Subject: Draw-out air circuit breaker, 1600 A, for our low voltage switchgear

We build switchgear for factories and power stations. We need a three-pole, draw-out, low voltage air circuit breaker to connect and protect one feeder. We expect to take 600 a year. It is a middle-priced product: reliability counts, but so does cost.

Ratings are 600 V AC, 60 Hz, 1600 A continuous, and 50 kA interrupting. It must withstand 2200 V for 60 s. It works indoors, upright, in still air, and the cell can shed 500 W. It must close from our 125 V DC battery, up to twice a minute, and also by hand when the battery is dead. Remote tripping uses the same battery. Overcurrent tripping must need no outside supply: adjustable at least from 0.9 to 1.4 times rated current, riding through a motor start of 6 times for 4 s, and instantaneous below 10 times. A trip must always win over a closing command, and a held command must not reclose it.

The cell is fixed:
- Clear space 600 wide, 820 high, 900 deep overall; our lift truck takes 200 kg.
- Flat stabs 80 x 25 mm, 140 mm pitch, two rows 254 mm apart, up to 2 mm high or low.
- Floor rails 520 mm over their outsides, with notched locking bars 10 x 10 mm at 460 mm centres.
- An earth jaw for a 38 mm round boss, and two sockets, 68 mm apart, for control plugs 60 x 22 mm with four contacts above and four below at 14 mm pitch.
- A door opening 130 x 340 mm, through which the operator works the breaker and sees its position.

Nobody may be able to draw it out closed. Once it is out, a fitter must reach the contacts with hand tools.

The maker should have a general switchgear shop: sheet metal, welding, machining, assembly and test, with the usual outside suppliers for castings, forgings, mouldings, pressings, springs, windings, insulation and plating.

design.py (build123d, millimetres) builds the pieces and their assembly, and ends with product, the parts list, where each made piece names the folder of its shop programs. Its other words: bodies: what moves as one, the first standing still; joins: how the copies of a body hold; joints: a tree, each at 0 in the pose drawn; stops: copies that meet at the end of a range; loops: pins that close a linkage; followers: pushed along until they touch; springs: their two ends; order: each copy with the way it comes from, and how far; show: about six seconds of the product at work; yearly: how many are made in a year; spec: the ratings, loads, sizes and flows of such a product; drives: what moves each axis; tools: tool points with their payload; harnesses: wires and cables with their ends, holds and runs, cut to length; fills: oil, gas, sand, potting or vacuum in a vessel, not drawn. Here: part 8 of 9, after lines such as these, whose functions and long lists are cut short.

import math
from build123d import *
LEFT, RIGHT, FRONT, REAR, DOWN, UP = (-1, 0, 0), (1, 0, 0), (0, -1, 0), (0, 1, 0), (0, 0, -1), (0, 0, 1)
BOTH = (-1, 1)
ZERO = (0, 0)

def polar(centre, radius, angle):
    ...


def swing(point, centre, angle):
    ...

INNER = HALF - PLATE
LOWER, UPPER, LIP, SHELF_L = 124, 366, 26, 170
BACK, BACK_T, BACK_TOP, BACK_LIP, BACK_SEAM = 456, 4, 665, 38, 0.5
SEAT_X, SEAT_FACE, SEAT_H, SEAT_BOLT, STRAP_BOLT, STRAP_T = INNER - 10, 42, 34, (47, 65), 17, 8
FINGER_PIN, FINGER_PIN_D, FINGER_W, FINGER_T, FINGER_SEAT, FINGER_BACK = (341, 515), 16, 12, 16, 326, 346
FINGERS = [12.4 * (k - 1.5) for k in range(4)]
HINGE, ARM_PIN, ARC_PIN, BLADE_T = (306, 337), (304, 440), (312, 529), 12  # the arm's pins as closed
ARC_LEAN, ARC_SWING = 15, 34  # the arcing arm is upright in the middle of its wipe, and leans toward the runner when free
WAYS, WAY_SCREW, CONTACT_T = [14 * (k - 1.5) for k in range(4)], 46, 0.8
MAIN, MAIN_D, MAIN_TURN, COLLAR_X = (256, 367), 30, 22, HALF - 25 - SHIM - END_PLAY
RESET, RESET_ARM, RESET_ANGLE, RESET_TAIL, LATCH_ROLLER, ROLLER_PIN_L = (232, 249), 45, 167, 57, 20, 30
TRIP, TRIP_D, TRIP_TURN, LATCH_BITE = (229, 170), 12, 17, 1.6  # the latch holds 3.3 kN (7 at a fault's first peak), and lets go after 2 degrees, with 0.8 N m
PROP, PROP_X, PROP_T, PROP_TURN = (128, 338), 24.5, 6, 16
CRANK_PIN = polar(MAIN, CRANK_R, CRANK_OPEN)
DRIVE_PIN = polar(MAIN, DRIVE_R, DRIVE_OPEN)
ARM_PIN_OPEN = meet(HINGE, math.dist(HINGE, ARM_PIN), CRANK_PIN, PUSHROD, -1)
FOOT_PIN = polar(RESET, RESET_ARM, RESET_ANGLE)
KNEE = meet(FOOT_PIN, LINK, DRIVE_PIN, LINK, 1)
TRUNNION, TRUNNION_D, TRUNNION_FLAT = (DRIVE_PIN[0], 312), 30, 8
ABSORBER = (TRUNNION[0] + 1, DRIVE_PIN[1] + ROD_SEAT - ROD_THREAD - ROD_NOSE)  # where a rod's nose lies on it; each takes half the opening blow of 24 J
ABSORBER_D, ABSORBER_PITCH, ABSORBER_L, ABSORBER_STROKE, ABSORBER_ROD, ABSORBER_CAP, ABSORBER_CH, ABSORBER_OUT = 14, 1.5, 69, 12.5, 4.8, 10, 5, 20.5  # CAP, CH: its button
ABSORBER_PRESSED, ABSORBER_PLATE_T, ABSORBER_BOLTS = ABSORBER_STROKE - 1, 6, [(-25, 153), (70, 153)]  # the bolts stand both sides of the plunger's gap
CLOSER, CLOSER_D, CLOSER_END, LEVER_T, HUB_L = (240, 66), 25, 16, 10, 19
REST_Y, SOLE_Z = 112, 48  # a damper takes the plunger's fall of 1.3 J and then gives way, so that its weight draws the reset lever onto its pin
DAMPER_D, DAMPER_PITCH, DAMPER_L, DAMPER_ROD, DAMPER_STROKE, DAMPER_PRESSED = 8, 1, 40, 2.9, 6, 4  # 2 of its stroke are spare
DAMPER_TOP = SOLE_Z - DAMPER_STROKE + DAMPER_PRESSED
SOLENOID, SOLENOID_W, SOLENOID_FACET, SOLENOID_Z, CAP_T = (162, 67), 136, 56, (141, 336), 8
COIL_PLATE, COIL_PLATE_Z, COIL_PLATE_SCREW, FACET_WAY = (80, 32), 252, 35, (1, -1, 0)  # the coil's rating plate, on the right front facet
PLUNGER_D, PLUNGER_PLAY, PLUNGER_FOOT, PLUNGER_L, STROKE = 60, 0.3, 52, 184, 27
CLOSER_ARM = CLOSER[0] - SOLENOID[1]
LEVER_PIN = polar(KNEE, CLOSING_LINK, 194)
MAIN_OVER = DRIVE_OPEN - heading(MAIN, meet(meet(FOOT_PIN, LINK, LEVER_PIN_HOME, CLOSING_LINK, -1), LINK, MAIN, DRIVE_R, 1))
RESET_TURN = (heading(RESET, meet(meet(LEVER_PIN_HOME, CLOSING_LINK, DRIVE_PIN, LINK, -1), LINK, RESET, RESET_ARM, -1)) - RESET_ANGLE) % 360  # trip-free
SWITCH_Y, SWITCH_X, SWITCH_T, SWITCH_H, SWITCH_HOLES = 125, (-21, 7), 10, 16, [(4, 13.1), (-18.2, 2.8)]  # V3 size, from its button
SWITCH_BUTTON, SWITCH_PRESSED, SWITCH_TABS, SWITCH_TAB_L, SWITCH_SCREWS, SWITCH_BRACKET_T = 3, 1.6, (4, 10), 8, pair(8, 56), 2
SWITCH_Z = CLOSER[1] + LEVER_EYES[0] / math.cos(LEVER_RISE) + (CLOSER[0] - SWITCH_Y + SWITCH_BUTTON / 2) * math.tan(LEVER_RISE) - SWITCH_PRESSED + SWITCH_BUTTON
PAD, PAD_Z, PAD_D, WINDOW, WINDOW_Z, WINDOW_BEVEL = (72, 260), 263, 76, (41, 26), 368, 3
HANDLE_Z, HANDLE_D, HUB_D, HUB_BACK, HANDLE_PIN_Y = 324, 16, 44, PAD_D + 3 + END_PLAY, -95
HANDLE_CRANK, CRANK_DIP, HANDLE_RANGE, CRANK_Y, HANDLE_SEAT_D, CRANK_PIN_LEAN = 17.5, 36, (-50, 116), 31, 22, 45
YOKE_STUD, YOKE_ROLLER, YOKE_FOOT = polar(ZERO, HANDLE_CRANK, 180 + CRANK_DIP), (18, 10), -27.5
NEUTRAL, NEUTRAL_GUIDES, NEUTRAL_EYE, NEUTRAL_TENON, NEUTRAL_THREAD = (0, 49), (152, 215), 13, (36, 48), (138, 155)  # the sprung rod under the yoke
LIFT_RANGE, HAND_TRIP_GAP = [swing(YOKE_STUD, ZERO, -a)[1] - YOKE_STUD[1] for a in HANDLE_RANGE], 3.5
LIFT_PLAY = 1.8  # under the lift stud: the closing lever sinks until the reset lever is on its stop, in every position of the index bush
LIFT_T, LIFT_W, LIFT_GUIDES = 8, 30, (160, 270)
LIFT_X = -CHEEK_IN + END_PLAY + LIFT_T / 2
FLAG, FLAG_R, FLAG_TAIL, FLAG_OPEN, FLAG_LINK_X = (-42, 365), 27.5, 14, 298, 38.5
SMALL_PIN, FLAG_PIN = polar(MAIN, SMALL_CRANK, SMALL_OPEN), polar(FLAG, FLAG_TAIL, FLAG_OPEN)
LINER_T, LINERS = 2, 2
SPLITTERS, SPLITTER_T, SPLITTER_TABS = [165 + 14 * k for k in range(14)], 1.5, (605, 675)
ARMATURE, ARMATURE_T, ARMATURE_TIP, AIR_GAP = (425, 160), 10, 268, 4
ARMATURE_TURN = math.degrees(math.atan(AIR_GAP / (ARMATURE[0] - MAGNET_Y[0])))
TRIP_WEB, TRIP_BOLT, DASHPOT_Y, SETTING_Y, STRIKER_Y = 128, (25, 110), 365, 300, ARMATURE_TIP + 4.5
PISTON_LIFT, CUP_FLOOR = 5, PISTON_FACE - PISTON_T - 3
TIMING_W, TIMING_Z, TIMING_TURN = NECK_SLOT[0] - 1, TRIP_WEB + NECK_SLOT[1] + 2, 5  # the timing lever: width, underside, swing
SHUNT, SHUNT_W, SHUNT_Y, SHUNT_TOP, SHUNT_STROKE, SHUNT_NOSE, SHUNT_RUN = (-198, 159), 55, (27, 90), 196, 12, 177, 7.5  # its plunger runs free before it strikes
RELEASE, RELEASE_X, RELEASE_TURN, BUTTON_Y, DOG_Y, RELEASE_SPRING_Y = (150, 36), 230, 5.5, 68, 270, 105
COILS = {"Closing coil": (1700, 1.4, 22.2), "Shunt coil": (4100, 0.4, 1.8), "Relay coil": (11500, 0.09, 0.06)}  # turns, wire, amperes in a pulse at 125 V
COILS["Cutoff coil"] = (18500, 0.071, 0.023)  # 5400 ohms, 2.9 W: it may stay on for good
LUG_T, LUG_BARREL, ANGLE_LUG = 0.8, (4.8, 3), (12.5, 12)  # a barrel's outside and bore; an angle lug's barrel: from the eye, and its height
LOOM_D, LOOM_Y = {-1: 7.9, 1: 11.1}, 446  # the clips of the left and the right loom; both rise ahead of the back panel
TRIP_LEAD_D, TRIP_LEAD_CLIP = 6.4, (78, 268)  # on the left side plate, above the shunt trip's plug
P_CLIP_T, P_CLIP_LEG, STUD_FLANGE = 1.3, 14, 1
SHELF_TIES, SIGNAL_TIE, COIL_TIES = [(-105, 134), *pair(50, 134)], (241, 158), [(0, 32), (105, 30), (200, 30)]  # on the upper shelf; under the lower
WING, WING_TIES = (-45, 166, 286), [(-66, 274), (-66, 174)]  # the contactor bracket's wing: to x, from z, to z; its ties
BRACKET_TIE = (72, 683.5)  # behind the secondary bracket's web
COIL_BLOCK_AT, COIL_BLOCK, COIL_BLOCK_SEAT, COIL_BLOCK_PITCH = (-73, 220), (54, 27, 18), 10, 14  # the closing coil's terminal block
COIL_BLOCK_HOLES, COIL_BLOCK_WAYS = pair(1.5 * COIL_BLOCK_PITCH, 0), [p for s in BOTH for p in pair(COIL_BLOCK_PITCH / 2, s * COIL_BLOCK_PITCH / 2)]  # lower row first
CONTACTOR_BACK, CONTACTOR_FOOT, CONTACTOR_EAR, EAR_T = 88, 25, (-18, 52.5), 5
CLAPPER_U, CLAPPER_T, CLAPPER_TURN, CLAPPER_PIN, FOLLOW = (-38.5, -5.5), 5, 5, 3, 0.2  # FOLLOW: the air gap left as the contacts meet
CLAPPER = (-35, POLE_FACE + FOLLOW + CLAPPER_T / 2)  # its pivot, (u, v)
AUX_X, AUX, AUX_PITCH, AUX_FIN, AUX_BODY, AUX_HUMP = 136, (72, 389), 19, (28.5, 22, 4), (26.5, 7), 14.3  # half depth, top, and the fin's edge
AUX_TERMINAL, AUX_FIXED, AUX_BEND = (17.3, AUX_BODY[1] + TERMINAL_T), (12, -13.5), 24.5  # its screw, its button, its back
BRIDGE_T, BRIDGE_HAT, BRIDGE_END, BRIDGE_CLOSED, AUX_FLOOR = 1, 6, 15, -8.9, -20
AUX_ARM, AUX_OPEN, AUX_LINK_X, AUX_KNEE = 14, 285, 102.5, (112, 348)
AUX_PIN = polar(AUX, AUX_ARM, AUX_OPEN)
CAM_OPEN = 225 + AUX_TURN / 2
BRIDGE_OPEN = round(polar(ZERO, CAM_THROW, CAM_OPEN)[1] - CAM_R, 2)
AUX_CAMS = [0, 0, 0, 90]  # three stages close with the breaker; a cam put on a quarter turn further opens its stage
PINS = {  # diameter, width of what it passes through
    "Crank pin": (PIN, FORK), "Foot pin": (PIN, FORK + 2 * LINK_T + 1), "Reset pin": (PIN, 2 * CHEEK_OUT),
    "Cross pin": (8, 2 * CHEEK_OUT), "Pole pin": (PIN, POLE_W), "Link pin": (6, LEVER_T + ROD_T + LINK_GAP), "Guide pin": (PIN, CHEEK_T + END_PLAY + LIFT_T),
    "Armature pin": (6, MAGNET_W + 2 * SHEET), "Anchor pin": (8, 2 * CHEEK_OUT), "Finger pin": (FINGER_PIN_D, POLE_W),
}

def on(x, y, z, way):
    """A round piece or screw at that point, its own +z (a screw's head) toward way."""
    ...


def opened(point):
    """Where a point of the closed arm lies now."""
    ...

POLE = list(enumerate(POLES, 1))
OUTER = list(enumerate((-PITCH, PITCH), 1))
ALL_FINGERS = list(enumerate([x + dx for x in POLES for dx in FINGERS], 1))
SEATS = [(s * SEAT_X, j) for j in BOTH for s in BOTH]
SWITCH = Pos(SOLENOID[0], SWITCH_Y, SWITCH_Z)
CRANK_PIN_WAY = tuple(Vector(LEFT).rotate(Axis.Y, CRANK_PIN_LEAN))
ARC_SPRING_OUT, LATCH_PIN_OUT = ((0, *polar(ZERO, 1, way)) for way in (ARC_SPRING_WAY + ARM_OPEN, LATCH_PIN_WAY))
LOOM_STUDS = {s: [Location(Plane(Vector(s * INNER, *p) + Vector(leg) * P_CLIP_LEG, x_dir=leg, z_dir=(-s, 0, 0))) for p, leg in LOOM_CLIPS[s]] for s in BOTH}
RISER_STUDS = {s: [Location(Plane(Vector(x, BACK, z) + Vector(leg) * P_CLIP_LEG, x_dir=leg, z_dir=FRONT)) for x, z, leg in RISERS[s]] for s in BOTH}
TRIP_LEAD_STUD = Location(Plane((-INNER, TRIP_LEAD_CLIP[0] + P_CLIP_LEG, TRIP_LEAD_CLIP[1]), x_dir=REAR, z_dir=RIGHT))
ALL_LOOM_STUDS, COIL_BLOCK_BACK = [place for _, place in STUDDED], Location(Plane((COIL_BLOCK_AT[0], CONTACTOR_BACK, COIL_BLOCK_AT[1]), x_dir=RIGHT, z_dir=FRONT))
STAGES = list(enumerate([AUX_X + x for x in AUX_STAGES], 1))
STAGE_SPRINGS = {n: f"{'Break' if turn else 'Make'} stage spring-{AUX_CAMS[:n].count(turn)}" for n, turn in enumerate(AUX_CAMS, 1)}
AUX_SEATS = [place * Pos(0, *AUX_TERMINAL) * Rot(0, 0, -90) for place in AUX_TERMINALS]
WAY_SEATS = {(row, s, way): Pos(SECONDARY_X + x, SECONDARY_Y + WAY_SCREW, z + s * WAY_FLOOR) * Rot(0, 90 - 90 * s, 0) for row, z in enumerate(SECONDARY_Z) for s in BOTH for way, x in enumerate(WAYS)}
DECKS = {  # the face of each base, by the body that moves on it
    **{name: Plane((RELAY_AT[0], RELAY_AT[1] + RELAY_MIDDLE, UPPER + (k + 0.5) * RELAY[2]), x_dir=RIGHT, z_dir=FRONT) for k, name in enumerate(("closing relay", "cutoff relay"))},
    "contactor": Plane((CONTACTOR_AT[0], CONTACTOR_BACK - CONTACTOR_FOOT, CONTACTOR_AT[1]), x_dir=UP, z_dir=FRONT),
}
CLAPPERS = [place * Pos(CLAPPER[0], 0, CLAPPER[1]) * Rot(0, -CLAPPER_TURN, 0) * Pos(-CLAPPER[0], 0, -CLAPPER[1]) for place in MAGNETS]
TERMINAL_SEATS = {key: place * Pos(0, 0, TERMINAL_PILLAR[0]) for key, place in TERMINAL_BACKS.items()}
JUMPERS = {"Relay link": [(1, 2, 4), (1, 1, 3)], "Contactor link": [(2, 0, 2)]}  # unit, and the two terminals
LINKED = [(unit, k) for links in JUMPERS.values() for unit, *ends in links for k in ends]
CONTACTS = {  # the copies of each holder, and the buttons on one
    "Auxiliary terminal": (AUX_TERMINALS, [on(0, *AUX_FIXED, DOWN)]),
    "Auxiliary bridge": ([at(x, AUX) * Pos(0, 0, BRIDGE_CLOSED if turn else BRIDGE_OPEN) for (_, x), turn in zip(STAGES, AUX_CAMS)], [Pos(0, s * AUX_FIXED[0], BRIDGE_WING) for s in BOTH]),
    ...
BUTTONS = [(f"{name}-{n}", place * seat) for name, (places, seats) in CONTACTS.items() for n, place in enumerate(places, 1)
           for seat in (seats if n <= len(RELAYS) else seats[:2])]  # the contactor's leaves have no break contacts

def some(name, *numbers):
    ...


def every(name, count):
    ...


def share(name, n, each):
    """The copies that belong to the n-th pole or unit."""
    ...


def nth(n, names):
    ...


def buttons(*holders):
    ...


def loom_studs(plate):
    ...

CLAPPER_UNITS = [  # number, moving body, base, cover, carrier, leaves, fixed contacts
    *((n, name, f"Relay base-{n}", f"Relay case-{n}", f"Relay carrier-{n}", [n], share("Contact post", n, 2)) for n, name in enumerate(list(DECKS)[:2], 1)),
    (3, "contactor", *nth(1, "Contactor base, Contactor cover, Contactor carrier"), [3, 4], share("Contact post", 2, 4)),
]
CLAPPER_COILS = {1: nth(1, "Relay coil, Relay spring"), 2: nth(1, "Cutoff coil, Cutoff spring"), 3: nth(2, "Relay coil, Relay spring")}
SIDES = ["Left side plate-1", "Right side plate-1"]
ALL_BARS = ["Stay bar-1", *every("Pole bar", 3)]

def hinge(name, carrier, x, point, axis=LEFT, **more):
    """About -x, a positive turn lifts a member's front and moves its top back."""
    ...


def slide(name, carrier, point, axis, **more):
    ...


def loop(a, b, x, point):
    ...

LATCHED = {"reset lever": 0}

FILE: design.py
joints = [
    hinge("handle", "frame", 0, (-PAD_D, HANDLE_Z), REAR, range=HANDLE_RANGE, after={**LATCHED, "plunger": STROKE}, holds_by="hand"),  # let go, it falls back on the neutral rod
    slide("neutral rod", "frame", (*NEUTRAL, NEUTRAL_GUIDES[1]), UP, range=[math.floor(LIFT_RANGE[0]), 0]),
    slide("damper", "frame", (0, REST_Y, DAMPER_TOP), UP, range=[DAMPER_PRESSED - DAMPER_STROKE, DAMPER_PRESSED]),
    slide("cutoff switch", "frame", (SOLENOID[0], SWITCH_Y, SWITCH_Z), UP, range=[0, SWITCH_PRESSED + 0.6]),
    slide("lift bar", "frame", (LIFT_X, SOLENOID[1], LIFT_GUIDES[1]), UP),
    slide("plunger", "frame", (*SOLENOID, SOLENOID_Z[0]), UP, range=[0, STROKE], after=LATCHED),
    hinge("closing shaft", "frame", 0, CLOSER),
    hinge("main shaft", "frame", 0, MAIN, range=[0, MAIN_OVER], after=LATCHED),
    hinge("reset lever", "frame", 0, RESET, RIGHT, range=[0, RESET_TURN], after={"plunger": STROKE, "trip shaft": TRIP_TURN}),
    hinge("upper link", "main shaft", 0, DRIVE_PIN),
    hinge("lower link", "upper link", 0, KNEE),
    hinge("closing link", "upper link", 0, KNEE),
    hinge("prop", "frame", 0, PROP, RIGHT, range=[0, PROP_TURN]),
    hinge("trip shaft", "frame", 0, TRIP, RIGHT, range=[0, TRIP_TURN]),
    slide("shunt plunger", "frame", (SHUNT[0], SHUNT_Y[0] + 15, SHUNT[1]), REAR, range=[0, SHUNT_STROKE]),
    hinge("release", "frame", 0, RELEASE, RIGHT, range=[0, RELEASE_TURN]),
    hinge("flag", "frame", 0, FLAG),
    hinge("flag link", "main shaft", FLAG_LINK_X, SMALL_PIN),
    hinge("auxiliary spindle", "frame", AUX_X, AUX),
    hinge("auxiliary link", "main shaft", AUX_LINK_X, SMALL_PIN),
    *(slide(f"bridge {n}", "frame", (x, AUX[0], AUX[1] + AUX_FIXED[1]), UP, range=[round(z - (BRIDGE_CLOSED if turn else BRIDGE_OPEN), 2) for z in (BRIDGE_OPEN - 0.8, BRIDGE_CLOSED)])
      for (n, x), turn in zip(STAGES, AUX_CAMS)),
    *(hinge(name, "frame", x, point, tuple(deck.y_dir), range=[0, CLAPPER_TURN]) for name, deck in DECKS.items() for x, *point in [deck.from_local_coords((CLAPPER[0], 0, CLAPPER[1]))]),
    *(hinge(f"arm {n}", "frame", x, HINGE) for n, x in POLE),
    *(hinge(f"pushrod {n}", "main shaft", x, CRANK_PIN) for n, x in POLE),
    *(hinge(f"arcing arm {n}", f"arm {n}", x, opened(ARC_PIN), RIGHT, range=[0, ARC_SWING]) for n, x in POLE),
    *(hinge(f"main finger {n}", "frame", x, FINGER_PIN, RIGHT, range=[0, 10]) for n, x in ALL_FINGERS),
    *(hinge(f"trunnion {n}", "frame", x, TRUNNION) for n, x in OUTER),
    *(slide(f"spring rod {n}", f"trunnion {n}", (x, *TRUNNION), UP) for n, x in OUTER),
    *(slide(f"absorber {n}", "frame", (x, *ABSORBER), UP, range=[ABSORBER_PRESSED - ABSORBER_STROKE, ABSORBER_PRESSED]) for n, x in OUTER),
    *(hinge(f"armature {n}", "frame", x, ARMATURE, range=[0, ARMATURE_TURN]) for n, x in POLE),
    *(slide(f"piston {n}", "frame", (x, DASHPOT_Y, TRIP_WEB), UP, range=[0, PISTON_LIFT]) for n, x in POLE),
    *(hinge(f"timing lever {n}", "frame", x, ARMATURE, range=[0, TIMING_TURN]) for n, x in POLE),
]
loops = [
    {"type": "slot", "between": ["lift bar", "handle"], "at": [YOKE_STUD[0], 48, HANDLE_Z + YOKE_STUD[1]], "axis": REAR, "along": RIGHT},
    {"type": "slot", "between": ["closing shaft", "plunger"], "at": [*SOLENOID, CLOSER[1]], "axis": RIGHT, "along": REAR},
    loop("lower link", "reset lever", 0, FOOT_PIN),
    loop("closing link", "closing shaft", 0, LEVER_PIN),
    loop("flag link", "flag", FLAG_LINK_X, FLAG_PIN),
    loop("auxiliary link", "auxiliary spindle", AUX_LINK_X, AUX_PIN),
    *(loop(f"pushrod {n}", f"arm {n}", x, ARM_PIN_OPEN) for n, x in POLE),
    *(loop(f"spring rod {n}", "main shaft", x, DRIVE_PIN) for n, x in OUTER),
]
followers = [
    {"joint": "trip shaft", "between": [*nth(1, "Trip bar, Shunt rod, Lift bar, Interlock lever"), *every("Striker screw", 3)], "toward": -1},  # they turn it 4 to 5 degrees; the freed roller then throws it to its stop
    *({"joint": f"absorber {n}", "between": nth(n, "Absorber rod, Spring rod"), "toward": 1} for n, _ in OUTER),
    {"joint": "prop", "between": ["Prop-1", "Knee pin-1"], "toward": -1},
    {"joint": "neutral rod", "between": nth(1, "Neutral rod, Lift yoke"), "toward": 1},
    {"joint": "damper", "between": nth(1, "Damper rod, Closing lever"), "toward": 1},
    {"joint": "cutoff switch", "between": nth(1, "Switch button, Plunger lever"), "toward": -1},
    *({"joint": f"main finger {n}", "between": [f"Finger tip-{n}", f"Main tip-{(n + 3) // 4}"], "toward": -1} for n, _ in ALL_FINGERS),
    *({"joint": f"arcing arm {n}", "between": some("Arcing tip", n + 3, n), "toward": -1} for n, _ in POLE),
    *({"joint": f"piston {n}", "between": nth(n, "Piston washer, Armature"), "toward": -1} for n, _ in POLE),
    *({"joint": f"timing lever {n}", "between": nth(n, "Timing lever, Dashpot rod"), "toward": -1} for n, _ in POLE),
    *({"joint": f"bridge {n}", "between": nth(n, "Auxiliary bridge, Auxiliary cam"), "toward": 1} for n, _ in STAGES),
]
stops = [{"joint": joint, "at": value, "between": between} for joint, value, between in [
    ("handle", HANDLE_RANGE[0], nth(1, "Stop stud, Handle bearing")), ("handle", HANDLE_RANGE[1], nth(1, "Handle crank, Upper shelf")),
    ("plunger", 0, nth(1, "Pole crank, Crank stop")), ("plunger", STROKE, nth(1, "Plunger, Residual button")),
    ("main shaft", 0, nth(1, "Pole crank, Crank stop")),
    *(("reset lever", value, nth(1, "Reset lever, Cross pin")) for value in (0, RESET_TURN)),
    ("shunt plunger", 0, nth(1, "Shunt plunger, Shunt guide")), ("shunt plunger", SHUNT_STROKE, nth(1, "Shunt plunger, Shunt core")),
    ("release", RELEASE_TURN, nth(1, "Release lever, Base")),
    *((f"armature {n}", value, nth(n, f"Armature, {other}")) for n, _ in POLE for value, other in ((0, "Dashpot cover"), (ARMATURE_TURN, "Trip magnet"))),
    *((name, CLAPPER_TURN, [buttons(f"Contact leaf-{numbers[-1]}")[1], *buttons(posts[-1])]) for _, name, _, _, _, numbers, posts in CLAPPER_UNITS),
    *((name, 0, [buttons(f"Contact leaf-{n}")[3], *buttons(f"Break contact-{2 * n}")]) for n, name, *_ in CLAPPER_UNITS[:2]),
    ("contactor", 0, ["Clapper-3", "Clapper pin-4"]),
]]
drives = [
    {"joint": "plunger", "by": nth(1, "Closing coil, Plunger"), "rated": 1900, "peak": 5100, "speed": 160, "brake": False},  # 37700 ampere-turns; at full gap, where springs and hinges ask 1250 N if the dry rings' friction is 0.3, and seated
    {"joint": "shunt plunger", "by": nth(1, "Shunt coil, Shunt plunger"), "rated": 23, "peak": 90, "speed": 600, "brake": False},  # 7300 ampere-turns; 43 N as it strikes
]


def move(seconds, **values):
    return {"move": {name.replace("_", " "): value for name, value in values.items()}, "seconds": seconds}


def carried(angle):
    """How far the handle lifts the plunger: the lift bar takes up its play, then carries the closing lever."""
    lift = max(0, swing(YOKE_STUD, ZERO, -angle)[1] - YOKE_STUD[1] - LIFT_PLAY)
    return CLOSER_ARM * math.tan(math.asin(lift / CLOSER_ARM))


def by_hand(angle):
    return move(0.1, handle=angle, plunger=carried(angle), reset_lever=0)


def open_and_reset(stroke):
    return [move(0.05, trip_shaft=TRIP_TURN), *(move(seconds, plunger=lift, main_shaft=0, trip_shaft=TRIP_TURN) for seconds, lift in ((0.25, stroke), (0.35, 0)))]


HAND_STROKE = carried(HANDLE_RANGE[1])
BY_SOLENOID = [move(0.15, closing_relay=CLAPPER_TURN, contactor=CLAPPER_TURN), move(0.6, plunger=STROKE, reset_lever=0), move(0.15, cutoff_relay=CLAPPER_TURN, closing_relay=0, contactor=0)]
show = [
    *(by_hand(HANDLE_RANGE[1] * k / 12) for k in range(1, 13)), move(0.7, handle=HANDLE_RANGE[0], plunger=HAND_STROKE, reset_lever=0), *open_and_reset(HAND_STROKE), move(0.3, handle=0),  # closed and tripped by hand
    *BY_SOLENOID, move(0.3, shunt_plunger=SHUNT_STROKE, cutoff_relay=0), *open_and_reset(STROKE), move(0.2, shunt_plunger=0),  # tripped from afar
    *BY_SOLENOID, move(0.4, armature_3=ARMATURE_TURN, cutoff_relay=0), *open_and_reset(STROKE), move(0.2, armature_3=0),  # tripped by an overload
    move(0.3, release=RELEASE_TURN), move(0.2, release=0),  # freed for drawing out
]


def put(names, *moves):
    """A step of assembly; moves lead from the place outward, each as (way, distance)."""
    step = {"put": [names] if isinstance(names, str) else list(names)}
    if moves:
        step["path"] = [[distance * w for w in way] for way, distance in moves]
    return step


def group(name, *steps):
    return {"group": name, "steps": list(steps)}


def pinned(name, n, *away):
    """A headed pin from the right, then its clip."""
    return [put(f"{name}-{n}", (RIGHT, PINS[name][1] + 6), *away), put(f"{name} clip-{n}", (UP, 14), *away)]


def arcing_contact(n, *away):
    return [put(f"Arcing spring-{n}", (ARC_SPRING_OUT, 80), *away), put(f"@arcing arm {n}", (ARC_SPRING_OUT, 100), *away), *pinned("Pole pin", n + 3, *away), put(f"Arcing stop-{n}", (RIGHT, 90), *away)]


def tipped(holder):
    """A contact with its buttons, as a group of that name."""
    return group(holder, put(holder), *(put(f"Contact button-{n}", (tuple(place.z_axis.direction), 60)) for n, (name, place) in enumerate(BUTTONS, 1) if name == holder))


def built(names):
    return [f"@{name}" for name in names]


def clapper_unit(n, name, base, cover, plate, numbers, posts):
    """A relay or the contactor, built up on its base."""
    ahead, back, lifted = (FRONT, 80), (REAR, 40), tuple(CLAPPERS[n - 1].z_axis.direction)
    relay, (coil, spring) = name != "contactor", CLAPPER_COILS[n]
    links = [f"{link}-{k}" for link, jumpers in JUMPERS.items() for k, (unit, *_) in enumerate(jumpers, 1) if unit == n - 1]
    return [
        group(f"relay coil {n}", put(f"Relay bobbin-{n}"), put(coil) | WOUND),
        group(f"clapper {n}", put(plate), put([f"Clapper-{n}", *built(some("Contact leaf", *numbers))], (lifted, -30)),
              put([*share("Carrier rivet", n, 2), *(rivet for k in numbers for rivet in share("Leaf rivet", k, 2))], (lifted, 30))),
        group(name, put(base), put([f"Relay yoke-{n}", *built(posts), *share("Coil terminal nut", n, 2)], ahead), put(f"@relay coil {n}", ahead), put(f"Relay core-{n}", ahead),
              put(f"Relay lock washer-{n}", back), put(nth(n, "Relay yoke screw, Relay core screw"), back), put(spring, ahead), put(f"@clapper {n}", ahead),
              put(some("Clapper pin", *numbers), (tuple(DECKS[name].y_dir), 90)), put([f"Cover post-{n}", *built(share("Break contact", n, 2)) * relay], ahead), *[put(share("Break contact nut", n, 2), ahead)] * relay,
              put([f"Cover post screw-{n}", *share("Terminal pillar", n, 6)], back), *(put(link, back) for link in links), put(share("Relay terminal screw", n, 6), back), put(cover, ahead), put(f"Cover screw-{n}", ahead)),
    ]


def auxiliary_stage(n):
    """Its pieces are laid in the open face of one moulding, and the next shuts them in."""
    return [put(names, (RIGHT, 120)) for names in (f"Auxiliary cam-{n}", built(some("Auxiliary terminal", n, n + 4)), some("Lug nut", n, n + 4), f"@Auxiliary bridge-{n}", STAGE_SPRINGS[n], f"Auxiliary moulding-{n + 1}")]


def secondary_ways(row, side):
    """The four terminals on one face of a secondary block."""
    inserts, contacts, screws = (share(name, 2 * row + 1 + (side > 0), len(WAYS)) for name in ("Terminal insert", "Secondary contact", "Terminal screw"))
    return [put(names, (UP, 30 * side)) for names in (inserts, contacts, screws)]


OUT, WOUND = (UP, 750), {"in_place": "wound"}
SIDEWAYS = list(enumerate((LEFT, RIGHT), 1))
CLIP_WAYS = [  # of the supply loom's clips, the signal loom's and the trip leads'; those in the corners are reached through the side windows
    [(RIGHT, 20), (FRONT, 200)], [(RIGHT, 40), (FRONT, 80), OUT], [(RIGHT, 30), (FRONT, 15), OUT], [(FRONT, 12), (DOWN, 80), (FRONT, 50), (LEFT, 80)], [(FRONT, 15), OUT],
    [(LEFT, 40), (FRONT, 80), OUT], [(LEFT, 30), (FRONT, 15), OUT], [(FRONT, 12), (DOWN, 80), (FRONT, 50), (RIGHT, 80)], *2 * [[(FRONT, 25), OUT]],
    [(RIGHT, 20), (FRONT, 200)],
]
MIDDLE_PUSHROD = [
    group("steady", put("Steady bar-1"), *(put(f"Shaft steady-{n}", (way, 40)) for n, way in SIDEWAYS)),
    put("@steady", (UP, 10), (FRONT, 6), (UP, 28), (FRONT, 14), (UP, 12), (LEFT, 70), OUT),
    *(put(f"{name}-{n}", (way, 35), OUT) for name in ("Steady lock washer", "Steady bolt") for n, way in SIDEWAYS),
    put("Pole crank-2", (UP, 36), (FRONT, 58), OUT),
    put("@pushrod 2", ((0, *polar(ZERO, 1, 165)), 100), OUT) | {"turn": {"at": [0, *ARM_PIN_OPEN], "axis": LEFT, "angle": 22}},
    put("Pole pin-2", (RIGHT, 85), OUT), put("Pole pin clip-2", (UP, 14), (LEFT, 20), OUT), *arcing_contact(2, OUT),
]
order = [
    # frame
    put(every("Skid", 2)), put("Base-1", OUT), put("Lever socket-1", OUT),
    *(group(f"side {n}", put(SIDES[n - 1]), put([f"Shaft boss-{n}", *["End boss-1"] * (way == RIGHT), *loom_studs(SIDES[n - 1])], (way, -60))) for n, way in SIDEWAYS),
    group("back panel", put("Back panel-1"), put(loom_studs("Back panel-1"), (FRONT, 30))),
    group("lower shelf", put("Lower shelf-1"), put(every("Trip hanger", 2), OUT)),
    group("upper shelf", put("Upper shelf-1"), put("Contactor bracket-1", (DOWN, 60)), put(every("Bracket nut", 4), (REAR, 120))),
    put("@side 1", OUT), put(["@lower shelf", "@upper shelf"], (RIGHT, 600)), put("@back panel", (RIGHT, 600)), put("@side 2", (RIGHT, 100)),
    *(put(f"Main bush-{n}", (way, -26), OUT) for n, way in SIDEWAYS), put("End bush-1", (LEFT, 40), OUT),
    group("damper", put(nth(1, "Damper body, Damper rod")), put("Damper nut-1", (DOWN, 30))), put("@damper", (UP, 25), (FRONT, 200)), put("Damper nut-2", (DOWN, 30)),
    put(every("Release spring", 2), (UP, 10), (FRONT, 200)),
    *(step for (n, way), lever in zip(SIDEWAYS, nth(1, "Interlock lever, Release lever")) for step in (
        group(f"release lever {n}", put(lever), put(f"Release hub-{n}", (way, 40))), put(f"@release lever {n}", (UP, 32), (way, -30), (REAR, 115), OUT))),
    put("Release shaft-1", (RIGHT, 540)), put(every("Release pin", 2), (UP, 25), (FRONT, 200)), put("Release button-1", (UP, 12), (FRONT, 150)),
    # closing solenoid
    put([*every("Grommet", 4), "Loom grommet-1"], (UP, 12), (FRONT, 150)),
    group("cap", put("Solenoid cap-1"), put("Solenoid tube-1", (UP, 40))),
    group("plunger", put("Plunger lever-1"), put("Long hub-1", (LEFT, 40)), put("Lever hub-3", (RIGHT, 40)), put("Plunger-1", (UP, 60)), put("Plunger pin-1", (RIGHT, 70))),
    group("core", put("Solenoid core-1"), put("Residual button-1", (DOWN, 20))),
    group("closing coil", put("Coil tube-1"), put("Coil flange-1", (DOWN, 20)), put("Coil flange-2", (UP, 20)), put("Closing coil-1") | WOUND),
    group("solenoid", put("Solenoid housing-1"), put("@core", (DOWN, 200)), *(put(name, (UP, 80)) for name in nth(1, "Core lock washer, Core bolt")),
          *(put(name, (DOWN, 200)) for name in ("Coil pad-1", "@closing coil", "@cap")), put("Lead bush-1", (RIGHT, 20)), put("Coil plate-1", (FACET_WAY, 20)), put(every("Coil plate screw", 2), (FACET_WAY, 20)),
          *(put(every(name, 4), (DOWN, 40)) for name in ("Cap lock washer", "Cap screw")), put("Switch bracket-1", (DOWN, 40)), put(every("Switch bracket screw", 2), (DOWN, 60)),
          put(nth(1, "Cutoff switch, Switch button"), (DOWN, 40)), put(every("Switch screw", 2), (FRONT, 150)), put(every("Switch nut", 2), (REAR, 30)), put("@plunger", (DOWN, 150))),
    put("@solenoid", (REAR, 175), OUT), put(every("Solenoid washer", 3), OUT), put(every("Solenoid screw", 3), OUT),
    # mechanism, built up on its left cheek
    group("lift bar", put("Lift bar-1"), put("Lift yoke-1", (FRONT, 30))),
    group("closing lever", put("Closing lever-1"), *(put(f"Lever hub-{n}", (way, 40)) for n, way in SIDEWAYS), put("Lift stud-1", (LEFT, 50)), put("Index bush-1", (RIGHT, 30))),
    group("props", put("Prop spindle-1"), *(put(f"Prop-{n}", (way, 30)) for n, way in SIDEWAYS)),
    group("roller", put("Latch roller-1"), put("Roller bearing-1", (RIGHT, 20))),
    group("toggle", put("Reset lever-1"), put("@roller", (DOWN, 40)), put("Roller pin-1", (RIGHT, 40)), put("Toggle link-3", (LEFT, 40)), put("Lower link spacer-1", (RIGHT, 60)),
          put("Toggle link-1", (RIGHT, 60)), put("Knee pin-1", (RIGHT, 80)), put(nth(1, "Upper link spacer, Closing link"), (RIGHT, 60)), put("Toggle link-2", (RIGHT, 60)), put("Toggle link-4", (RIGHT, 60)),
          *pinned("Foot pin", 1), put(every("Knee pin clip", 2), (UP, 80))),
    group("right cheek", put("Right cheek-1"), put("Trip boss-2", (RIGHT, 40)), put(nth(2, "Closing bush, Trip bearing, Prop bush"), (LEFT, 40))),
    group("neutral rod", put("Neutral rod-1"), put("Neutral clip-1", (LEFT, 30)), *(put(name, (DOWN, 130)) for name in nth(1, "Neutral washer, Handle spring, Neutral guide, Neutral nut")), put("Neutral guide-2", (UP, 100))),
    group("mechanism", put("Left cheek-1"), put("Trip boss-1", (LEFT, 40)), put(nth(1, "Closing bush, Trip bearing, Prop bush"), (RIGHT, 40)),
          put("@lift bar", (RIGHT, 80)), *pinned("Guide pin", 1), *pinned("Guide pin", 2), put(["Top block-1", "@neutral rod"], (RIGHT, 80)),
          *(put(share(name, 1, 2), (LEFT, 60)) for name in ("Top block lock washer", "Top block screw")), put("@closing lever", (RIGHT, 80)), put(every("Prop spring", 2), (DOWN, 10), (RIGHT, 80)), put("@props", (RIGHT, 80)),
          put("@right cheek", (RIGHT, 80)), *(put(share(name, 2, 2), (RIGHT, 60)) for name in ("Top block lock washer", "Top block screw")),
          put("@toggle", (REAR, 190)), *pinned("Reset pin", 1), put("Crank pin-7", (RIGHT, 90)),
          put("Crank pin clip-7", (UP, 14), (LEFT, 4), (DOWN, 20), (LEFT, 60)), put("Latch-1", (DOWN, 6), (REAR, 100)),
          put(every("Cross pin", 3) + every("Anchor pin", 2), (RIGHT, 110)), put(every("Cross pin clip", 3) + every("Anchor pin clip", 2), (UP, 12), (LEFT, 60)),
          put("Reset spring-1", (REAR, 60)), put("Latch spring-1", (DOWN, 16), (REAR, 120))),
    put(every("Foot shim", 2), (FRONT, 200)), put("@mechanism", (REAR, 165), OUT), put("Top shim-1", (LEFT, 60), (REAR, 100), OUT), put("Top washer-1", OUT), put("Top bolt-1", OUT),
    put(every("Foot bolt", 4), (UP, 28), (FRONT, 200)), put(every("Foot nut", 4), (DOWN, 25), (FRONT, 200)),
    *(put(names, (UP, 25), (REAR, 120), OUT) for names in (every("Absorber plate", 2), every("Absorber plate bolt", 4) + every("Absorber nut", 2))), put(every("Absorber plate nut", 4), (DOWN, 12), (REAR, 140), OUT),
    put("Closing shaft-1", (LEFT, 540)), put(every("Hub spring pin", 4), (UP, 46), (REAR, 60), OUT),
    put("Trip shaft-1", (RIGHT, 540)), *(put(f"{name}-{n}", (way, 40)) for name in ("Trip shim", "Trip collar") for n, way in SIDEWAYS),
    *(put(f"Trip spring pin-{n}", (UP, 40), (way, -30), OUT) for n, way in SIDEWAYS), put("Trip spring pin-3", (LATCH_PIN_OUT, 90), OUT),
    put("Trip bar-1", (DOWN, 2.2), (REAR, 100), (RIGHT, 20), OUT), put(every("Trip bar screw", 4), (UP, 42), (REAR, 70), OUT), put(every("Trip bar nut", 4), (DOWN, 6), (REAR, 70), OUT),
    # overcurrent trips and lower studs
    *(step for n, way in ((1, RIGHT), (3, LEFT), (2, RIGHT)) for step in (
        group(f"magnet {n}", put(f"Trip magnet-{n}"), put(share("Magnet cleat", n, 2), (FRONT, 30)), put(share("Stack bolt", n, 4), (REAR, 60)),
              put(f"Magnet liner-{n}", (DOWN, 90))),
        group(f"piston {n}", put(f"Dashpot rod-{n}"), *(put(name, (DOWN, 20)) for name in nth(n, "Valve disc, Dashpot piston"))),
        group(f"armature {n}", put(f"Armature-{n}"), put(f"Armature stack-{n}", (UP, 30)), *(put(name, (DOWN, 30)) for name in nth(n, "Striker nut, Striker screw"))),
        group(f"cover {n}", put(f"Dashpot cover-{n}"), put(f"Dashpot seal-{n}", (DOWN, 40))),
        group(f"trip {n}", put(f"Trip frame-{n}"), put(f"Setting scale-{n}", (DOWN, 60)), put(share("Scale rivet", n, 2), (UP, 150)), put(f"@cover {n}", (UP, 160)), put(f"Dashpot spring-{n}", (DOWN, 60)),
              put(f"@piston {n}", (DOWN, 140)), put(f"Dashpot cup-{n}", (DOWN, 60)), put(f"Setting nut-{n + 3}", (UP, 60)), *(put(name, (UP, 120)) for name in (*nth(n, "Dashpot wiper, Timing lever"), f"@armature {n}")),
              *pinned("Armature pin", n), *(put(name, (UP, 150)) for name in (*nth(n, "Piston washer, Instant spring"), f"Piston washer-{n + 3}", *nth(n, "Piston nut, Setting spring, Setting washer, Setting screw"))),
              *(put(name, (DOWN, 60)) for name in nth(n, "Setting nut, Setting knob")), put(f"@magnet {n}", (UP, 120)),
              *(put(share("Magnet screw", 2 * n - 2 + k, 2), (side, 30)) for k, side in SIDEWAYS), put(f"Series turn-{n}", (FRONT, 220))),
        put(f"@trip {n}", (way, 18), OUT), put(share("Trip frame bolt", n, 2), (FRONT, 30), (RIGHT, 480)))),
    put(every("Trip frame nut", 6) + every("Stud plate", 6), (REAR, 200)), put(every("Stud plate bolt", 24), (REAR, 200)), put(every("Stud plate nut", 24), (FRONT, 8), (UP, 70), (FRONT, 4), OUT),
    put(share("Stud", 1, 3), (REAR, 200)), put(share("Conical washer", 1, 6), OUT), put(share("Joint bolt", 1, 6), OUT),
    # pole bars, through the right-hand window
    *(group(f"pole base {n}", put(f"Pole base-{n}"), *(put(f"Clamp plate-{2 * n - 2 + k}", (way, 40)) for k, way in enumerate((DOWN, UP), 1))) for n, _ in POLE),
    group("pole bars", put(ALL_BARS), *(put(name, (RIGHT, 520)) for name in ("Bar barrier-1", "@pole base 1", "Bar barrier-2", "@pole base 2", "Bar barrier-3", "@pole base 3", "Bar barrier-4"))),
    put("@pole bars", (RIGHT, 540)),
    *(step for n, (x, j) in enumerate(SEATS, 1) for side in [(x / SEAT_X, 0, 0)] for step in (
        put(f"Bar seat-{n}", (UP, 15 * j), (side, -25), *([(FRONT, 120)] if j < 0 else []), OUT), put(share("Seat bolt", n, 2), (side, 40)),
        *(part for k in (2 * n - 1, 2 * n) for part in (group(f"strap {k}", put(f"Bar strap-{k}"), put(share("Strap bolt", k, 2), (DOWN, 50 * j))), put(f"@strap {k}", (DOWN, 11 * j), (side, 60)))))),
    # moving and fixed contacts; the middle pushrod and arcing arm go in after their crank
    *(step for n in (2, 1, 3) for step in (
        group(f"pushrod {n}", put(f"Pushrod-{n}"), put(f"Eccentric-{n}", (RIGHT, 60)), put(f"Eccentric nut-{n}", (LEFT, 30))),
        group(f"arcing arm {n}", put(f"Arcing arm-{n}"), put(f"Arcing tip-{n + 3}", (REAR, 40)), *(put(f"Arcing spacer-{2 * n - 2 + k}", (way, 30)) for k, way in SIDEWAYS)),
        group(f"arm {n}", put(f"Contact block-{n}"), put(f"Main tip-{n}", (REAR, 40)), *(put(f"Blade-{2 * n - 2 + k}", (way, 40)) for k, way in SIDEWAYS),
              *([] if n == 2 else [put(f"@pushrod {n}", (FRONT, 100)), *pinned("Pole pin", n), *arcing_contact(n)]), put(share("Hinge shim", n, 2), (REAR, 80)), put(f"Hinge block-{n}", (REAR, 80)),
              *(put(f"{name}-{2 * n - 2 + k + skip}", (way, 30)) for name, skip in (("Thrust washer", 0), ("Hinge washer", 0), ("Hinge washer", 6)) for k, way in SIDEWAYS),
              put(f"Hinge bolt-{n}", (RIGHT, 110)), *(put(name, (LEFT, 40)) for name in nth(n, "Shoulder washer, Hinge nut"))),
        put(f"@arm {n}", (FRONT, 87.5), OUT), *(MIDDLE_PUSHROD if n == 2 else []))),
    *(put(share("Hinge block bolt", n, 2), (DOWN, 78), (RIGHT, INNER - 32 - x), (DOWN, 18), (RIGHT, 120)) for n, x in POLE),
    put(every("Return lug", 3), (DOWN, 50), (REAR, 15), (RIGHT, 450)), put(share("Conical washer", 3, 6), (DOWN, 60), (RIGHT, 450)), put(every("Turn bolt", 3) + share("Joint bolt", 5, 3), (DOWN, 60), (RIGHT, 450)),
    put(every("Trip stay", 3), (DOWN, 17), (RIGHT, 2), (DOWN, 9), (RIGHT, 4), (FRONT, 130), OUT),
    put(every("Stay screw", 3), (RIGHT, 18), (DOWN, 80), (RIGHT, 450)), put(every("Stay nut", 3), (LEFT, 10), (FRONT, 130), (RIGHT, 30), OUT),
    put(share("Stud", 2, 3), (REAR, 200)),
    *(group(f"finger {n}", put(f"Main finger-{n}"), put(f"Finger tip-{n}", (FRONT, 20))) for n, _ in ALL_FINGERS),
    *(step for n, _ in POLE for step in (
        group(f"runner {n}", put(f"Arc runner-{n}"), put(f"Arcing tip-{n}", (FRONT, 20))),
        group(f"fixed contact {n}", put(f"Fixed block-{n}"), put(share("Finger spring", n, 4), (FRONT, 60)), put([f"@finger {4 * n - k}" for k in range(4)], (FRONT, 60)), *pinned("Finger pin", n),
              put(f"@runner {n}", (UP, 40)), put(share("Runner screw", n, 2), (UP, 200))),
        put(f"@fixed contact {n}", OUT))),
    put(every("Block screw", 6), OUT), put(share("Conical washer", 2, 6), OUT), put(share("Joint bolt", 2, 6), OUT),
    # opening springs and main shaft
    *(step for n, way in SIDEWAYS for step in (
        group(f"yoke {n}", put(f"Yoke block-{n}"), *(put(f"Yoke cheek-{2 * n - 2 + k}", (side, 20)) for k, side in SIDEWAYS)),
        group(f"opening spring {n}", put(f"@yoke {n}"), put(nth(n, "Trunnion, Crank stop"), (RIGHT, 60)), put(f"Spring rod-{n}", (UP, 200)), *(put(name, (DOWN, 130)) for name in nth(n, "Opening spring, Spring seat, Rod nut")),
              put(f"Pole crank-{2 * n - 1}", (UP, 60)), *pinned("Crank pin", 2 * n + 2)),
        put(f"@opening spring {n}", (DOWN, 26), (way, -70), (UP, 24), (REAR, 33), OUT))),
    put(every("Yoke lock washer", 4), OUT), put(every("Yoke bolt", 4), OUT),
    *(put(names, (DOWN, 70), (way, -60), OUT) for n, way in SIDEWAYS for names in (nth(n, "Absorber body, Absorber rod"), f"Absorber nut-{n + 2}")),
    *(put(share("Shaft sleeve", n, 2), (way, 8), (UP, 25), (FRONT, 90), OUT) for n, way in SIDEWAYS), put(every("Small crank", 2), (FRONT, 35), OUT),
    *(put(f"{name}-{n}", (way, -30), OUT) for name in ("Main shim", "Main collar") for n, way in SIDEWAYS), put(["Middle sleeve-1", *every("End sleeve", 2)], (UP, 25), (FRONT, 90), OUT),
    put("Main shaft-1", (RIGHT, 540)), *(put(f"Collar spring pin-{n}", (UP, 45), (way, -30), OUT) for n, way in SIDEWAYS),
    *(put(f"Pole crank spring pin-{n}", (DOWN, 51), (REAR, 12), (DOWN, 28), (REAR, 14), (RIGHT if x > 0 else LEFT, 70), (FRONT, 61), OUT) for n, x in POLE), put(every("Small crank spring pin", 2), (FRONT, 45), OUT),
    *(step for n in (1, 2, 3, 5) for step in pinned("Crank pin", n, OUT)),
    # primary and secondary disconnects, earth contact
    put(every("Retainer", 6), (REAR, 60)), put(every("Retainer screw", 12), (REAR, 60)),
    *(put(share("Cluster finger", n, 72), (way, 4), (REAR, 100)) for n, way in enumerate((UP, DOWN), 1)),
    *(put(share("Comb spring", n, 6), (FRONT, 35), (way, 20), (REAR, 150)) for n, way in enumerate((UP, DOWN), 1)),
    put("Earth bar-1", (REAR, 150)), put([*every("Earth bolt", 2), "Earth contact-1"], OUT), put("Earth screw-1", OUT), put(every("Earth nut", 2), (DOWN, 30)),
    put("Secondary rail-1", (REAR, 200)), put(every("Secondary rail bolt", 4), (FRONT, 20), OUT), put("Secondary bracket-1", OUT), put(every("Secondary bracket bolt", 2), OUT),
    put(every("Secondary rail nut", 4), (REAR, 200)), put(every("Secondary bracket nut", 2), (DOWN, 12), (REAR, 200)),
    *(step for n, way in enumerate((DOWN, UP), 1) for step in (
        group(f"secondary {n}", put(f"Secondary block-{n}"), put(share("Neck insert", n, 2), (way, 30)),
              *(step for side in BOTH for step in secondary_ways(n - 1, side))),
        put(f"@secondary {n}", (REAR, 150)), put(share("Neck screw", n, 2), (way, 35), (REAR, 150)))),
    # controls
    group("shunt coil", put("Shunt bobbin-1"), put("Shunt coil-1") | WOUND), group("shunt plunger", put("Shunt plunger-1"), put("Shunt rod-1", (REAR, 30))),
    group("shunt trip", put("Shunt frame-1"), put("@shunt coil", (DOWN, 80)), put("Shunt guide-1", (FRONT, 100)), put("@shunt plunger", (REAR, 100)), put("Shunt spring-1", (REAR, 150)), put("Shunt core-1", (REAR, 150))),
    put("@shunt trip", (FRONT, 220)), *(step for name in ("Shunt lock washer", "Shunt screw") for step in (put(f"{name}-1", (UP, 14), (FRONT, 60)), put(f"{name}-2", (UP, 14), (LEFT, 38), (UP, 20), (FRONT, 150)))),
    *(tipped(holder) for name, (places, _) in CONTACTS.items() for holder in every(name, len(places))), *(step for unit in CLAPPER_UNITS for step in clapper_unit(*unit)),
    put("Solder post-1", (FRONT, 120)), group("resistor", put("Resistor-1"), put("Discharge diode-1", (DOWN, 20))),
    put(["@contactor", "@resistor", "Coil terminal block-1", "Nameplate-1"], (FRONT, 120)), put(every("Bracket lock washer", 4), (FRONT, 120)),
    put([screw for name in ("Contactor screw", "Resistor screw", "Terminal block screw", "Nameplate screw") for screw in every(name, 2)], (FRONT, 120)),
    put("@closing relay", OUT), put("@cutoff relay", OUT), put(every("Relay screw", 2), OUT),

    group("auxiliary switch", put("Auxiliary plate-1"), put("Auxiliary moulding-1", (RIGHT, 40)), put("Auxiliary spindle-1", (RIGHT, 60)), *(step for n, _ in STAGES for step in auxiliary_stage(n)),
          put(every("Tie sleeve", 2), (RIGHT, 110)), put("Auxiliary bracket-1", (RIGHT, 40)), put(every("Tie rod", 2), (RIGHT, 140)), *(put(share("Tie nut", n, 2), (way, 40)) for n, way in SIDEWAYS),
          put("Auxiliary collar-1", (LEFT, 30)),
          group("auxiliary lever", put("Auxiliary lever-1"), put("Link pin-4", (RIGHT, 30))), put("@auxiliary lever", (LEFT, 30)), put("Auxiliary spring pin-1", ((0, *polar(ZERO, 1, CAM_OPEN - 90)), 60))),
    put("Auxiliary link-1", (REAR, 22), (DOWN, 21), (LEFT, 35), (DOWN, 30), (FRONT, 330)), *pinned("Link pin", 3, (FRONT, 35), (UP, 20), (LEFT, 40), OUT),
    put("Auxiliary sheet-1", OUT), put("@auxiliary switch", (RIGHT, 8), OUT), put(every("Auxiliary screw", 2), OUT), put("Link pin clip-4", OUT),
    # control wiring, while the hood is off; each clip is wrapped round its loom and then put on its stud
    *(put(name, *moves) for n, (clip_copy, moves) in enumerate(zip(every("Supply loom clip", 5) + every("Signal loom clip", 5) + ["Trip lead clip-1"], CLIP_WAYS), 1) for name in (clip_copy, f"Loom nut-{n}")),
    put(every("Angle lug", 4), OUT), put(every("Lug screw", 8), OUT),
    # hood and chutes
    *(group(f"hood post {n}", put(f"{hand} hood post-1"), put(f"Panel nut-{n}", (REAR, 60))) for n, hand in enumerate(("Left", "Right"), 1)),
    *(group(f"hood side {n}", put(f"Side barrier-{n}"), put([f"@hood post {n}", f"Hood angle-{n}"], (way, -50)), put(share("Hood rivet", n, 4), (way, 30))) for n, way in SIDEWAYS),
    group("hood", put("Rear sheet-1"), put(every("Phase barrier", 2), (FRONT, 30)), put("Chute rail-1", (FRONT, 50)), *(put(f"@hood side {n}", (way, 60)) for n, way in SIDEWAYS),
          put(share("Hood rivet", 3, 4), (REAR, 30)), put(every("Rail bolt", 2), (FRONT, 40))),
    put("@hood", OUT), *(put(every(name, 2), (UP, 15), (REAR, 25), OUT) for name in ("Post lock washer", "Post bolt")),
    *(step for n, _ in POLE for step in (
        group(f"chute {n}", put(f"Chute cheek-{2 * n - 1}"), put(share("Chute wall", n, 2), (RIGHT, 30)), put(share("Cheek screw", 2 * n - 1, 4), (LEFT, 30)), put(share("Splitter", n, len(SPLITTERS)), (RIGHT, 120)),
              put(f"Arc horn-{n}", (RIGHT, 120)), put(share("Horn screw", n, 2), (FRONT, 30)), put(share("Horn nut", n, 2), (REAR, 10), (RIGHT, 120)), put(f"Muffler-{n}", (RIGHT, 120)), put(f"Chute cheek-{2 * n}", (RIGHT, 30)),
              put(share("Cheek screw", 2 * n, 4), (RIGHT, 30)), put(share("Muffler screw", n, 2), (UP, 40))),
        put(f"@chute {n}", OUT))),
    *(group(f"chute stay {n}", put(f"Chute stay-{n}"), put(f"Chute lock nut-{n}", (FRONT, 40))) for n, _ in POLE),
    put([f"@chute stay {n}" for n, _ in POLE], OUT), put(every("Chute stay bolt", 3), (UP, 25), (REAR, 12), OUT), *(put(every(name, 3), (REAR, 38), OUT) for name in ("Chute lock washer", "Chute lock screw")),
    put(every("Horn lug", 3), (FRONT, 200)), put(every("Horn lug bolt", 3), (FRONT, 200)), put(every("Horn lug nut", 3), (REAR, 15), (LEFT, 24), (FRONT, 200)),
    put(every("Chute screw", 3), (FRONT, 160)), put(every("Panel clip", 2), (FRONT, 16), OUT), *(put(liner, (FRONT, 4), OUT) for liner in every("Panel liner", LINERS)[::-1]),
    put("Front panel-1", OUT), *(put(every(name, 2), (FRONT, 22), OUT) for name in ("Panel washer", "Panel bolt")),
    # handle and escutcheon
    group("yoke roller", put("Yoke roller-1"), put("Yoke bush-1", (REAR, 20)), put("Yoke stud-1", (REAR, 30))),
    group("handle crank", put("Handle crank-1"), put("@yoke roller", (REAR, 30)), put("Stop stud-1", (FRONT, 30))),
    group("handle bearing", put("Handle bearing-1"), put("Handle bush-2", (REAR, 30))),
    put("@handle crank", (FRONT, 80)), put("@handle bearing", (LEFT, 40), (DOWN, 25), (FRONT, 60)), put("Escutcheon bracket-1", OUT), put(every("Bearing bolt", 2), OUT),
    put("Handle shaft-1", (FRONT, 80)), put("Handle crank spring pin-1", (CRANK_PIN_WAY, 30), (LEFT, 30), (DOWN, 30), (FRONT, 80)),
    group("flag", put("Flag-1"), put("Flag link-1", (REAR, 40)), *pinned("Link pin", 2)),
    group("escutcheon", put("Escutcheon-1"), put("Handle bush-1", (FRONT, 30)), put("Window pane-1", (REAR, 90)), put("@flag", (REAR, 90)), put("Flag spindle-1", (RIGHT, 110)),
          put("Flag clip-1", (REAR, 90)), put(every("Escutcheon pillar", 2), (REAR, 90)), put("Escutcheon spine-1", (REAR, 330)), put(every("Pillar bolt", 2), (REAR, 330))),
    put("@escutcheon", (FRONT, 420)), put(every("Escutcheon washer", 2), (FRONT, 150)), put(every("Escutcheon screw", 2), (FRONT, 150)), *pinned("Link pin", 1),
    put("Escutcheon nut-1", (REAR, 12), (DOWN, 40), (FRONT, 150)), put("Escutcheon nut-2", (REAR, 12), OUT),
    group("face plate", put("Face plate-1"), put(every("Face clip", 2), (REAR, 30))),
    put("@face plate", (FRONT, 120)), put("Face screw-1", (DOWN, 50), (FRONT, 120)), put("Face screw-2", OUT),
    put("Handle-1", (FRONT, 60)), put("Handle spring pin-1", (RIGHT, 300)),
]

# ---------------------------------------------------------------- wiring
def ring(copy, seat, out, stacked=0):
    """A crimped M4 ring under the screw on that seat; stacked: it lies on a link or on another ring."""
    return {"on": copy, "by": "ring M4", "at": (seat * Pos(0, 0, stacked * LUG_T)).position, "out": Vector(out).normalized(), "row": seat.z_axis.direction}


def pillar_ring(unit, terminal, angle, stacked=0):
    """Behind a relay or the contactor; the wire leaves at that angle, as seen from the front."""
    (x, z), key = polar(ZERO, 1, angle), (unit, terminal)
    return ring(f"Terminal pillar-{list(TERMINAL_SEATS).index(key) + 1}", TERMINAL_SEATS[key], (x, 0, z), stacked + (key in LINKED))


def way_ring(*key):
    """On a secondary contact: the lower (0) or upper (1) block, its underside (-1) or top (1), and the way."""
    return ring(f"Secondary contact-{list(WAY_SEATS).index(key) + 1}", WAY_SEATS[key] * Pos(0, 0, CONTACT_T), FRONT)


def block_ring(screw, out, stacked=0):
    return ring("Coil terminal block-1", COIL_BLOCK_BACK * Pos(*COIL_BLOCK_WAYS[screw], COIL_BLOCK_SEAT), out, stacked)


def lug_end(copy, lug, thread_d, mouth):
    """A wire in a lug that is a piece of its own; it leaves along the z of mouth."""
    return {"on": copy, "drawn": lug, "by": f"ring M{thread_d}", "at": mouth.position, "out": mouth.z_axis.direction}


def p_clip(copy, stud, d):
    return {"by": copy, "at": (stud * Pos(-P_CLIP_LEG, 0, STUD_FLANGE + P_CLIP_T + d / 2)).position, "along": stud.y_axis.direction}


def loom_clips(name, side):
    """The P-clips of one loom: those on the side plate, then those on the back panel."""
    return {f"clip{n}": p_clip(f"{name}-{n}", stud, LOOM_D[side]) for n, stud in enumerate(LOOM_STUDS[side] + RISER_STUDS[side], 1)}


def tie(copy, point, along):
    return {"tie": copy, "at": point, "along": along}  # heat-stabilised, V0


def breakout(point, along):
    return {"at": point, "along": Vector(along).normalized()}


def run(*via, cover=None):
    return {"via": list(via), "dressed": True, **({"cover": cover} if cover else {})}


# Main supply: the cell's upper stabs, 600 V AC, 1600 A, through the poles to its lower stabs. The frame is earthed by the earth contact, without a wire.
# Control supply: the station battery, 125 V DC, unearthed; the closing and the trip circuit each have 10 A time-lag fuses in the cell, which protect 1.5 mm2.
# X1, lower secondary block: ways 1 (close), 2 (-) and 3 (+). X2, upper block: ways 4 and 3 (trip), 2 and 8 (closed), 1 and 7 (open).
# Close: X1 way 1, the break contact of the cutoff (anti-pump) relay K2, the coil of the closing relay K1, 0.06 A; its make contact feeds the coil of the contactor K3, 0.06 A.
# Both poles of K3 feed the closing coil Y1 at the terminal block X3; the resistor R1 and its diode V1, cathode to plus, lie across it, and take its current as they open.
# The cutoff switch S2 feeds K2, 0.023 A, as the plunger seats. K2 holds itself in while way 1 is live, so that a tripped breaker doesn't close again.
# Flat links join K2's terminals 13 and 21, K2's A1 and 14, and K3's A2 and 3.
# Trip: out and back through stages 1 and 2 of the auxiliary switch S1 and the plug X4 to the shunt coil Y2, 1.8 A. Stages 3 and 4 signal the position, up to 5 A.
POWER_WIRE, CONTROL_WIRE, SIGNAL_WIRE = "2.5 mm2 600 V black", "1.5 mm2 600 V black", "2.5 mm2 600 V grey"
COIL_LEAD, RESISTOR_LEAD, COIL_TAIL = "2.5 mm2 silicone black", "1.5 mm2 silicone black", "0.25 mm2 PTFE white"
CLOSING_PULSE, CLOSING_REST = 0.3, 15  # seconds; the closing coil's 22.2 A heat a wire as 3.2 A would without end
SHUNT_AMPS, RELAY_AMPS, CUTOFF_AMPS = (COILS[name][2] for name in ("Shunt coil", "Relay coil", "Cutoff coil"))
CLOSING_AMPS, DISCHARGE_AMPS, SIGNAL_AMPS, FINGER_AMPS = math.ceil(10 * COILS["Closing coil"][2] * math.sqrt(CLOSING_PULSE / CLOSING_REST)) / 10, 1, 5, 1600 / len(FINGERS)
AUX_FRONT = {f"S1_{n}F": ring(f"Auxiliary terminal-{n}", AUX_SEATS[n - 1], FRONT) for n, _ in STAGES}
AUX_REAR = {n: lug_end(f"Auxiliary terminal-{n + 4}", f"Angle lug-{n}", 4, AUX_SEATS[n + 3] * on(-ANGLE_LUG[0], 0, LUG_T - ANGLE_LUG[1], DOWN)) for n, _ in STAGES}
SHUNT_PLUG = (-241, 76, 210)  # beside the shunt trip, where a hand reaches it from the front

supply_loom = {
    "name": "Supply loom", "after": "Lug screw-8",
    "ends": {
        **{f"X1_{way + 1}": way_ring(0, 1, way) for way in range(3)},
        "K1_A1": pillar_ring(0, 0, 180), "K1_A2": pillar_ring(0, 1, 185), "K1_A2b": pillar_ring(0, 1, 135, 1), "K1_14": pillar_ring(0, 2, 230), "K1_13": pillar_ring(0, 3, 120),
        "K2_A2": pillar_ring(1, 0, 180), "K2_A1": pillar_ring(1, 1, 180), "K2_13": pillar_ring(1, 2, 230), "K2_21": pillar_ring(1, 4, 240), "K2_22": pillar_ring(1, 5, 130),
        **{name: pillar_ring(2, *seat) | {"after": "Relay terminal screw-18"}  # the contactor is wired before it is screwed to its bracket
           for name, seat in {"K3_A2": (0, 165), "K3_A1": (1, 125), "K3_3": (2, 235), "K3_2": (3, 75), "K3_4": (4, 20), "K3_1": (5, 195), "K3_1b": (5, 155, 1)}.items()},
        "X3_1": block_ring(2, UP), "X3_2": block_ring(3, UP),
        "S2": {"on": "Cutoff switch-1", "by": "spade 4.8", "at": (SWITCH * Pos(SWITCH_X[0] - 1, 0, sum(SWITCH_TABS) / 2)).position, "out": LEFT, "row": UP, "pitch": SWITCH_TABS[1] - SWITCH_TABS[0]},
        "S1_1R": AUX_REAR[1], "S1_2R": AUX_REAR[2],
        "X4": {"by": "Mega-Fit 2", "at": SHUNT_PLUG, "out": UP, "row": RIGHT, "mates": "Shunt coil leads.X4"},
    },
    "holds": {
        **loom_clips("Supply loom clip", -1), "trip": p_clip("Trip lead clip-1", TRIP_LEAD_STUD, TRIP_LEAD_D),
        "top": tie("Secondary bracket-1", (BRACKET_TIE[0], BACK + 9.2, BRACKET_TIE[1]), RIGHT),
        "wing": tie("Contactor bracket-1", (WING_TIES[0][0], CONTACTOR_BACK - 3.2, WING_TIES[0][1]), UP),
        **{f"shelf{n}": tie("Upper shelf-1", (*p, UPPER + 4.3), RIGHT) for n, p in enumerate(SHELF_TIES, 1)},
        "block": breakout((138, 508, 654), (-3, -2, 2)), "left": breakout((-240, 88, 326), (1, -2, 1)), "contactor": breakout((-208, 77, 299), (3, 0, -1)),
        "lower": breakout((-203, 90, 398), RIGHT), "upper": breakout((-200, 84, 438), (1, 0, 1)), "right": breakout((71, 130, 377), (4, -1.5, 1.5)), "stages": breakout((122, 112, 373), (3, -1, 0)),
    },
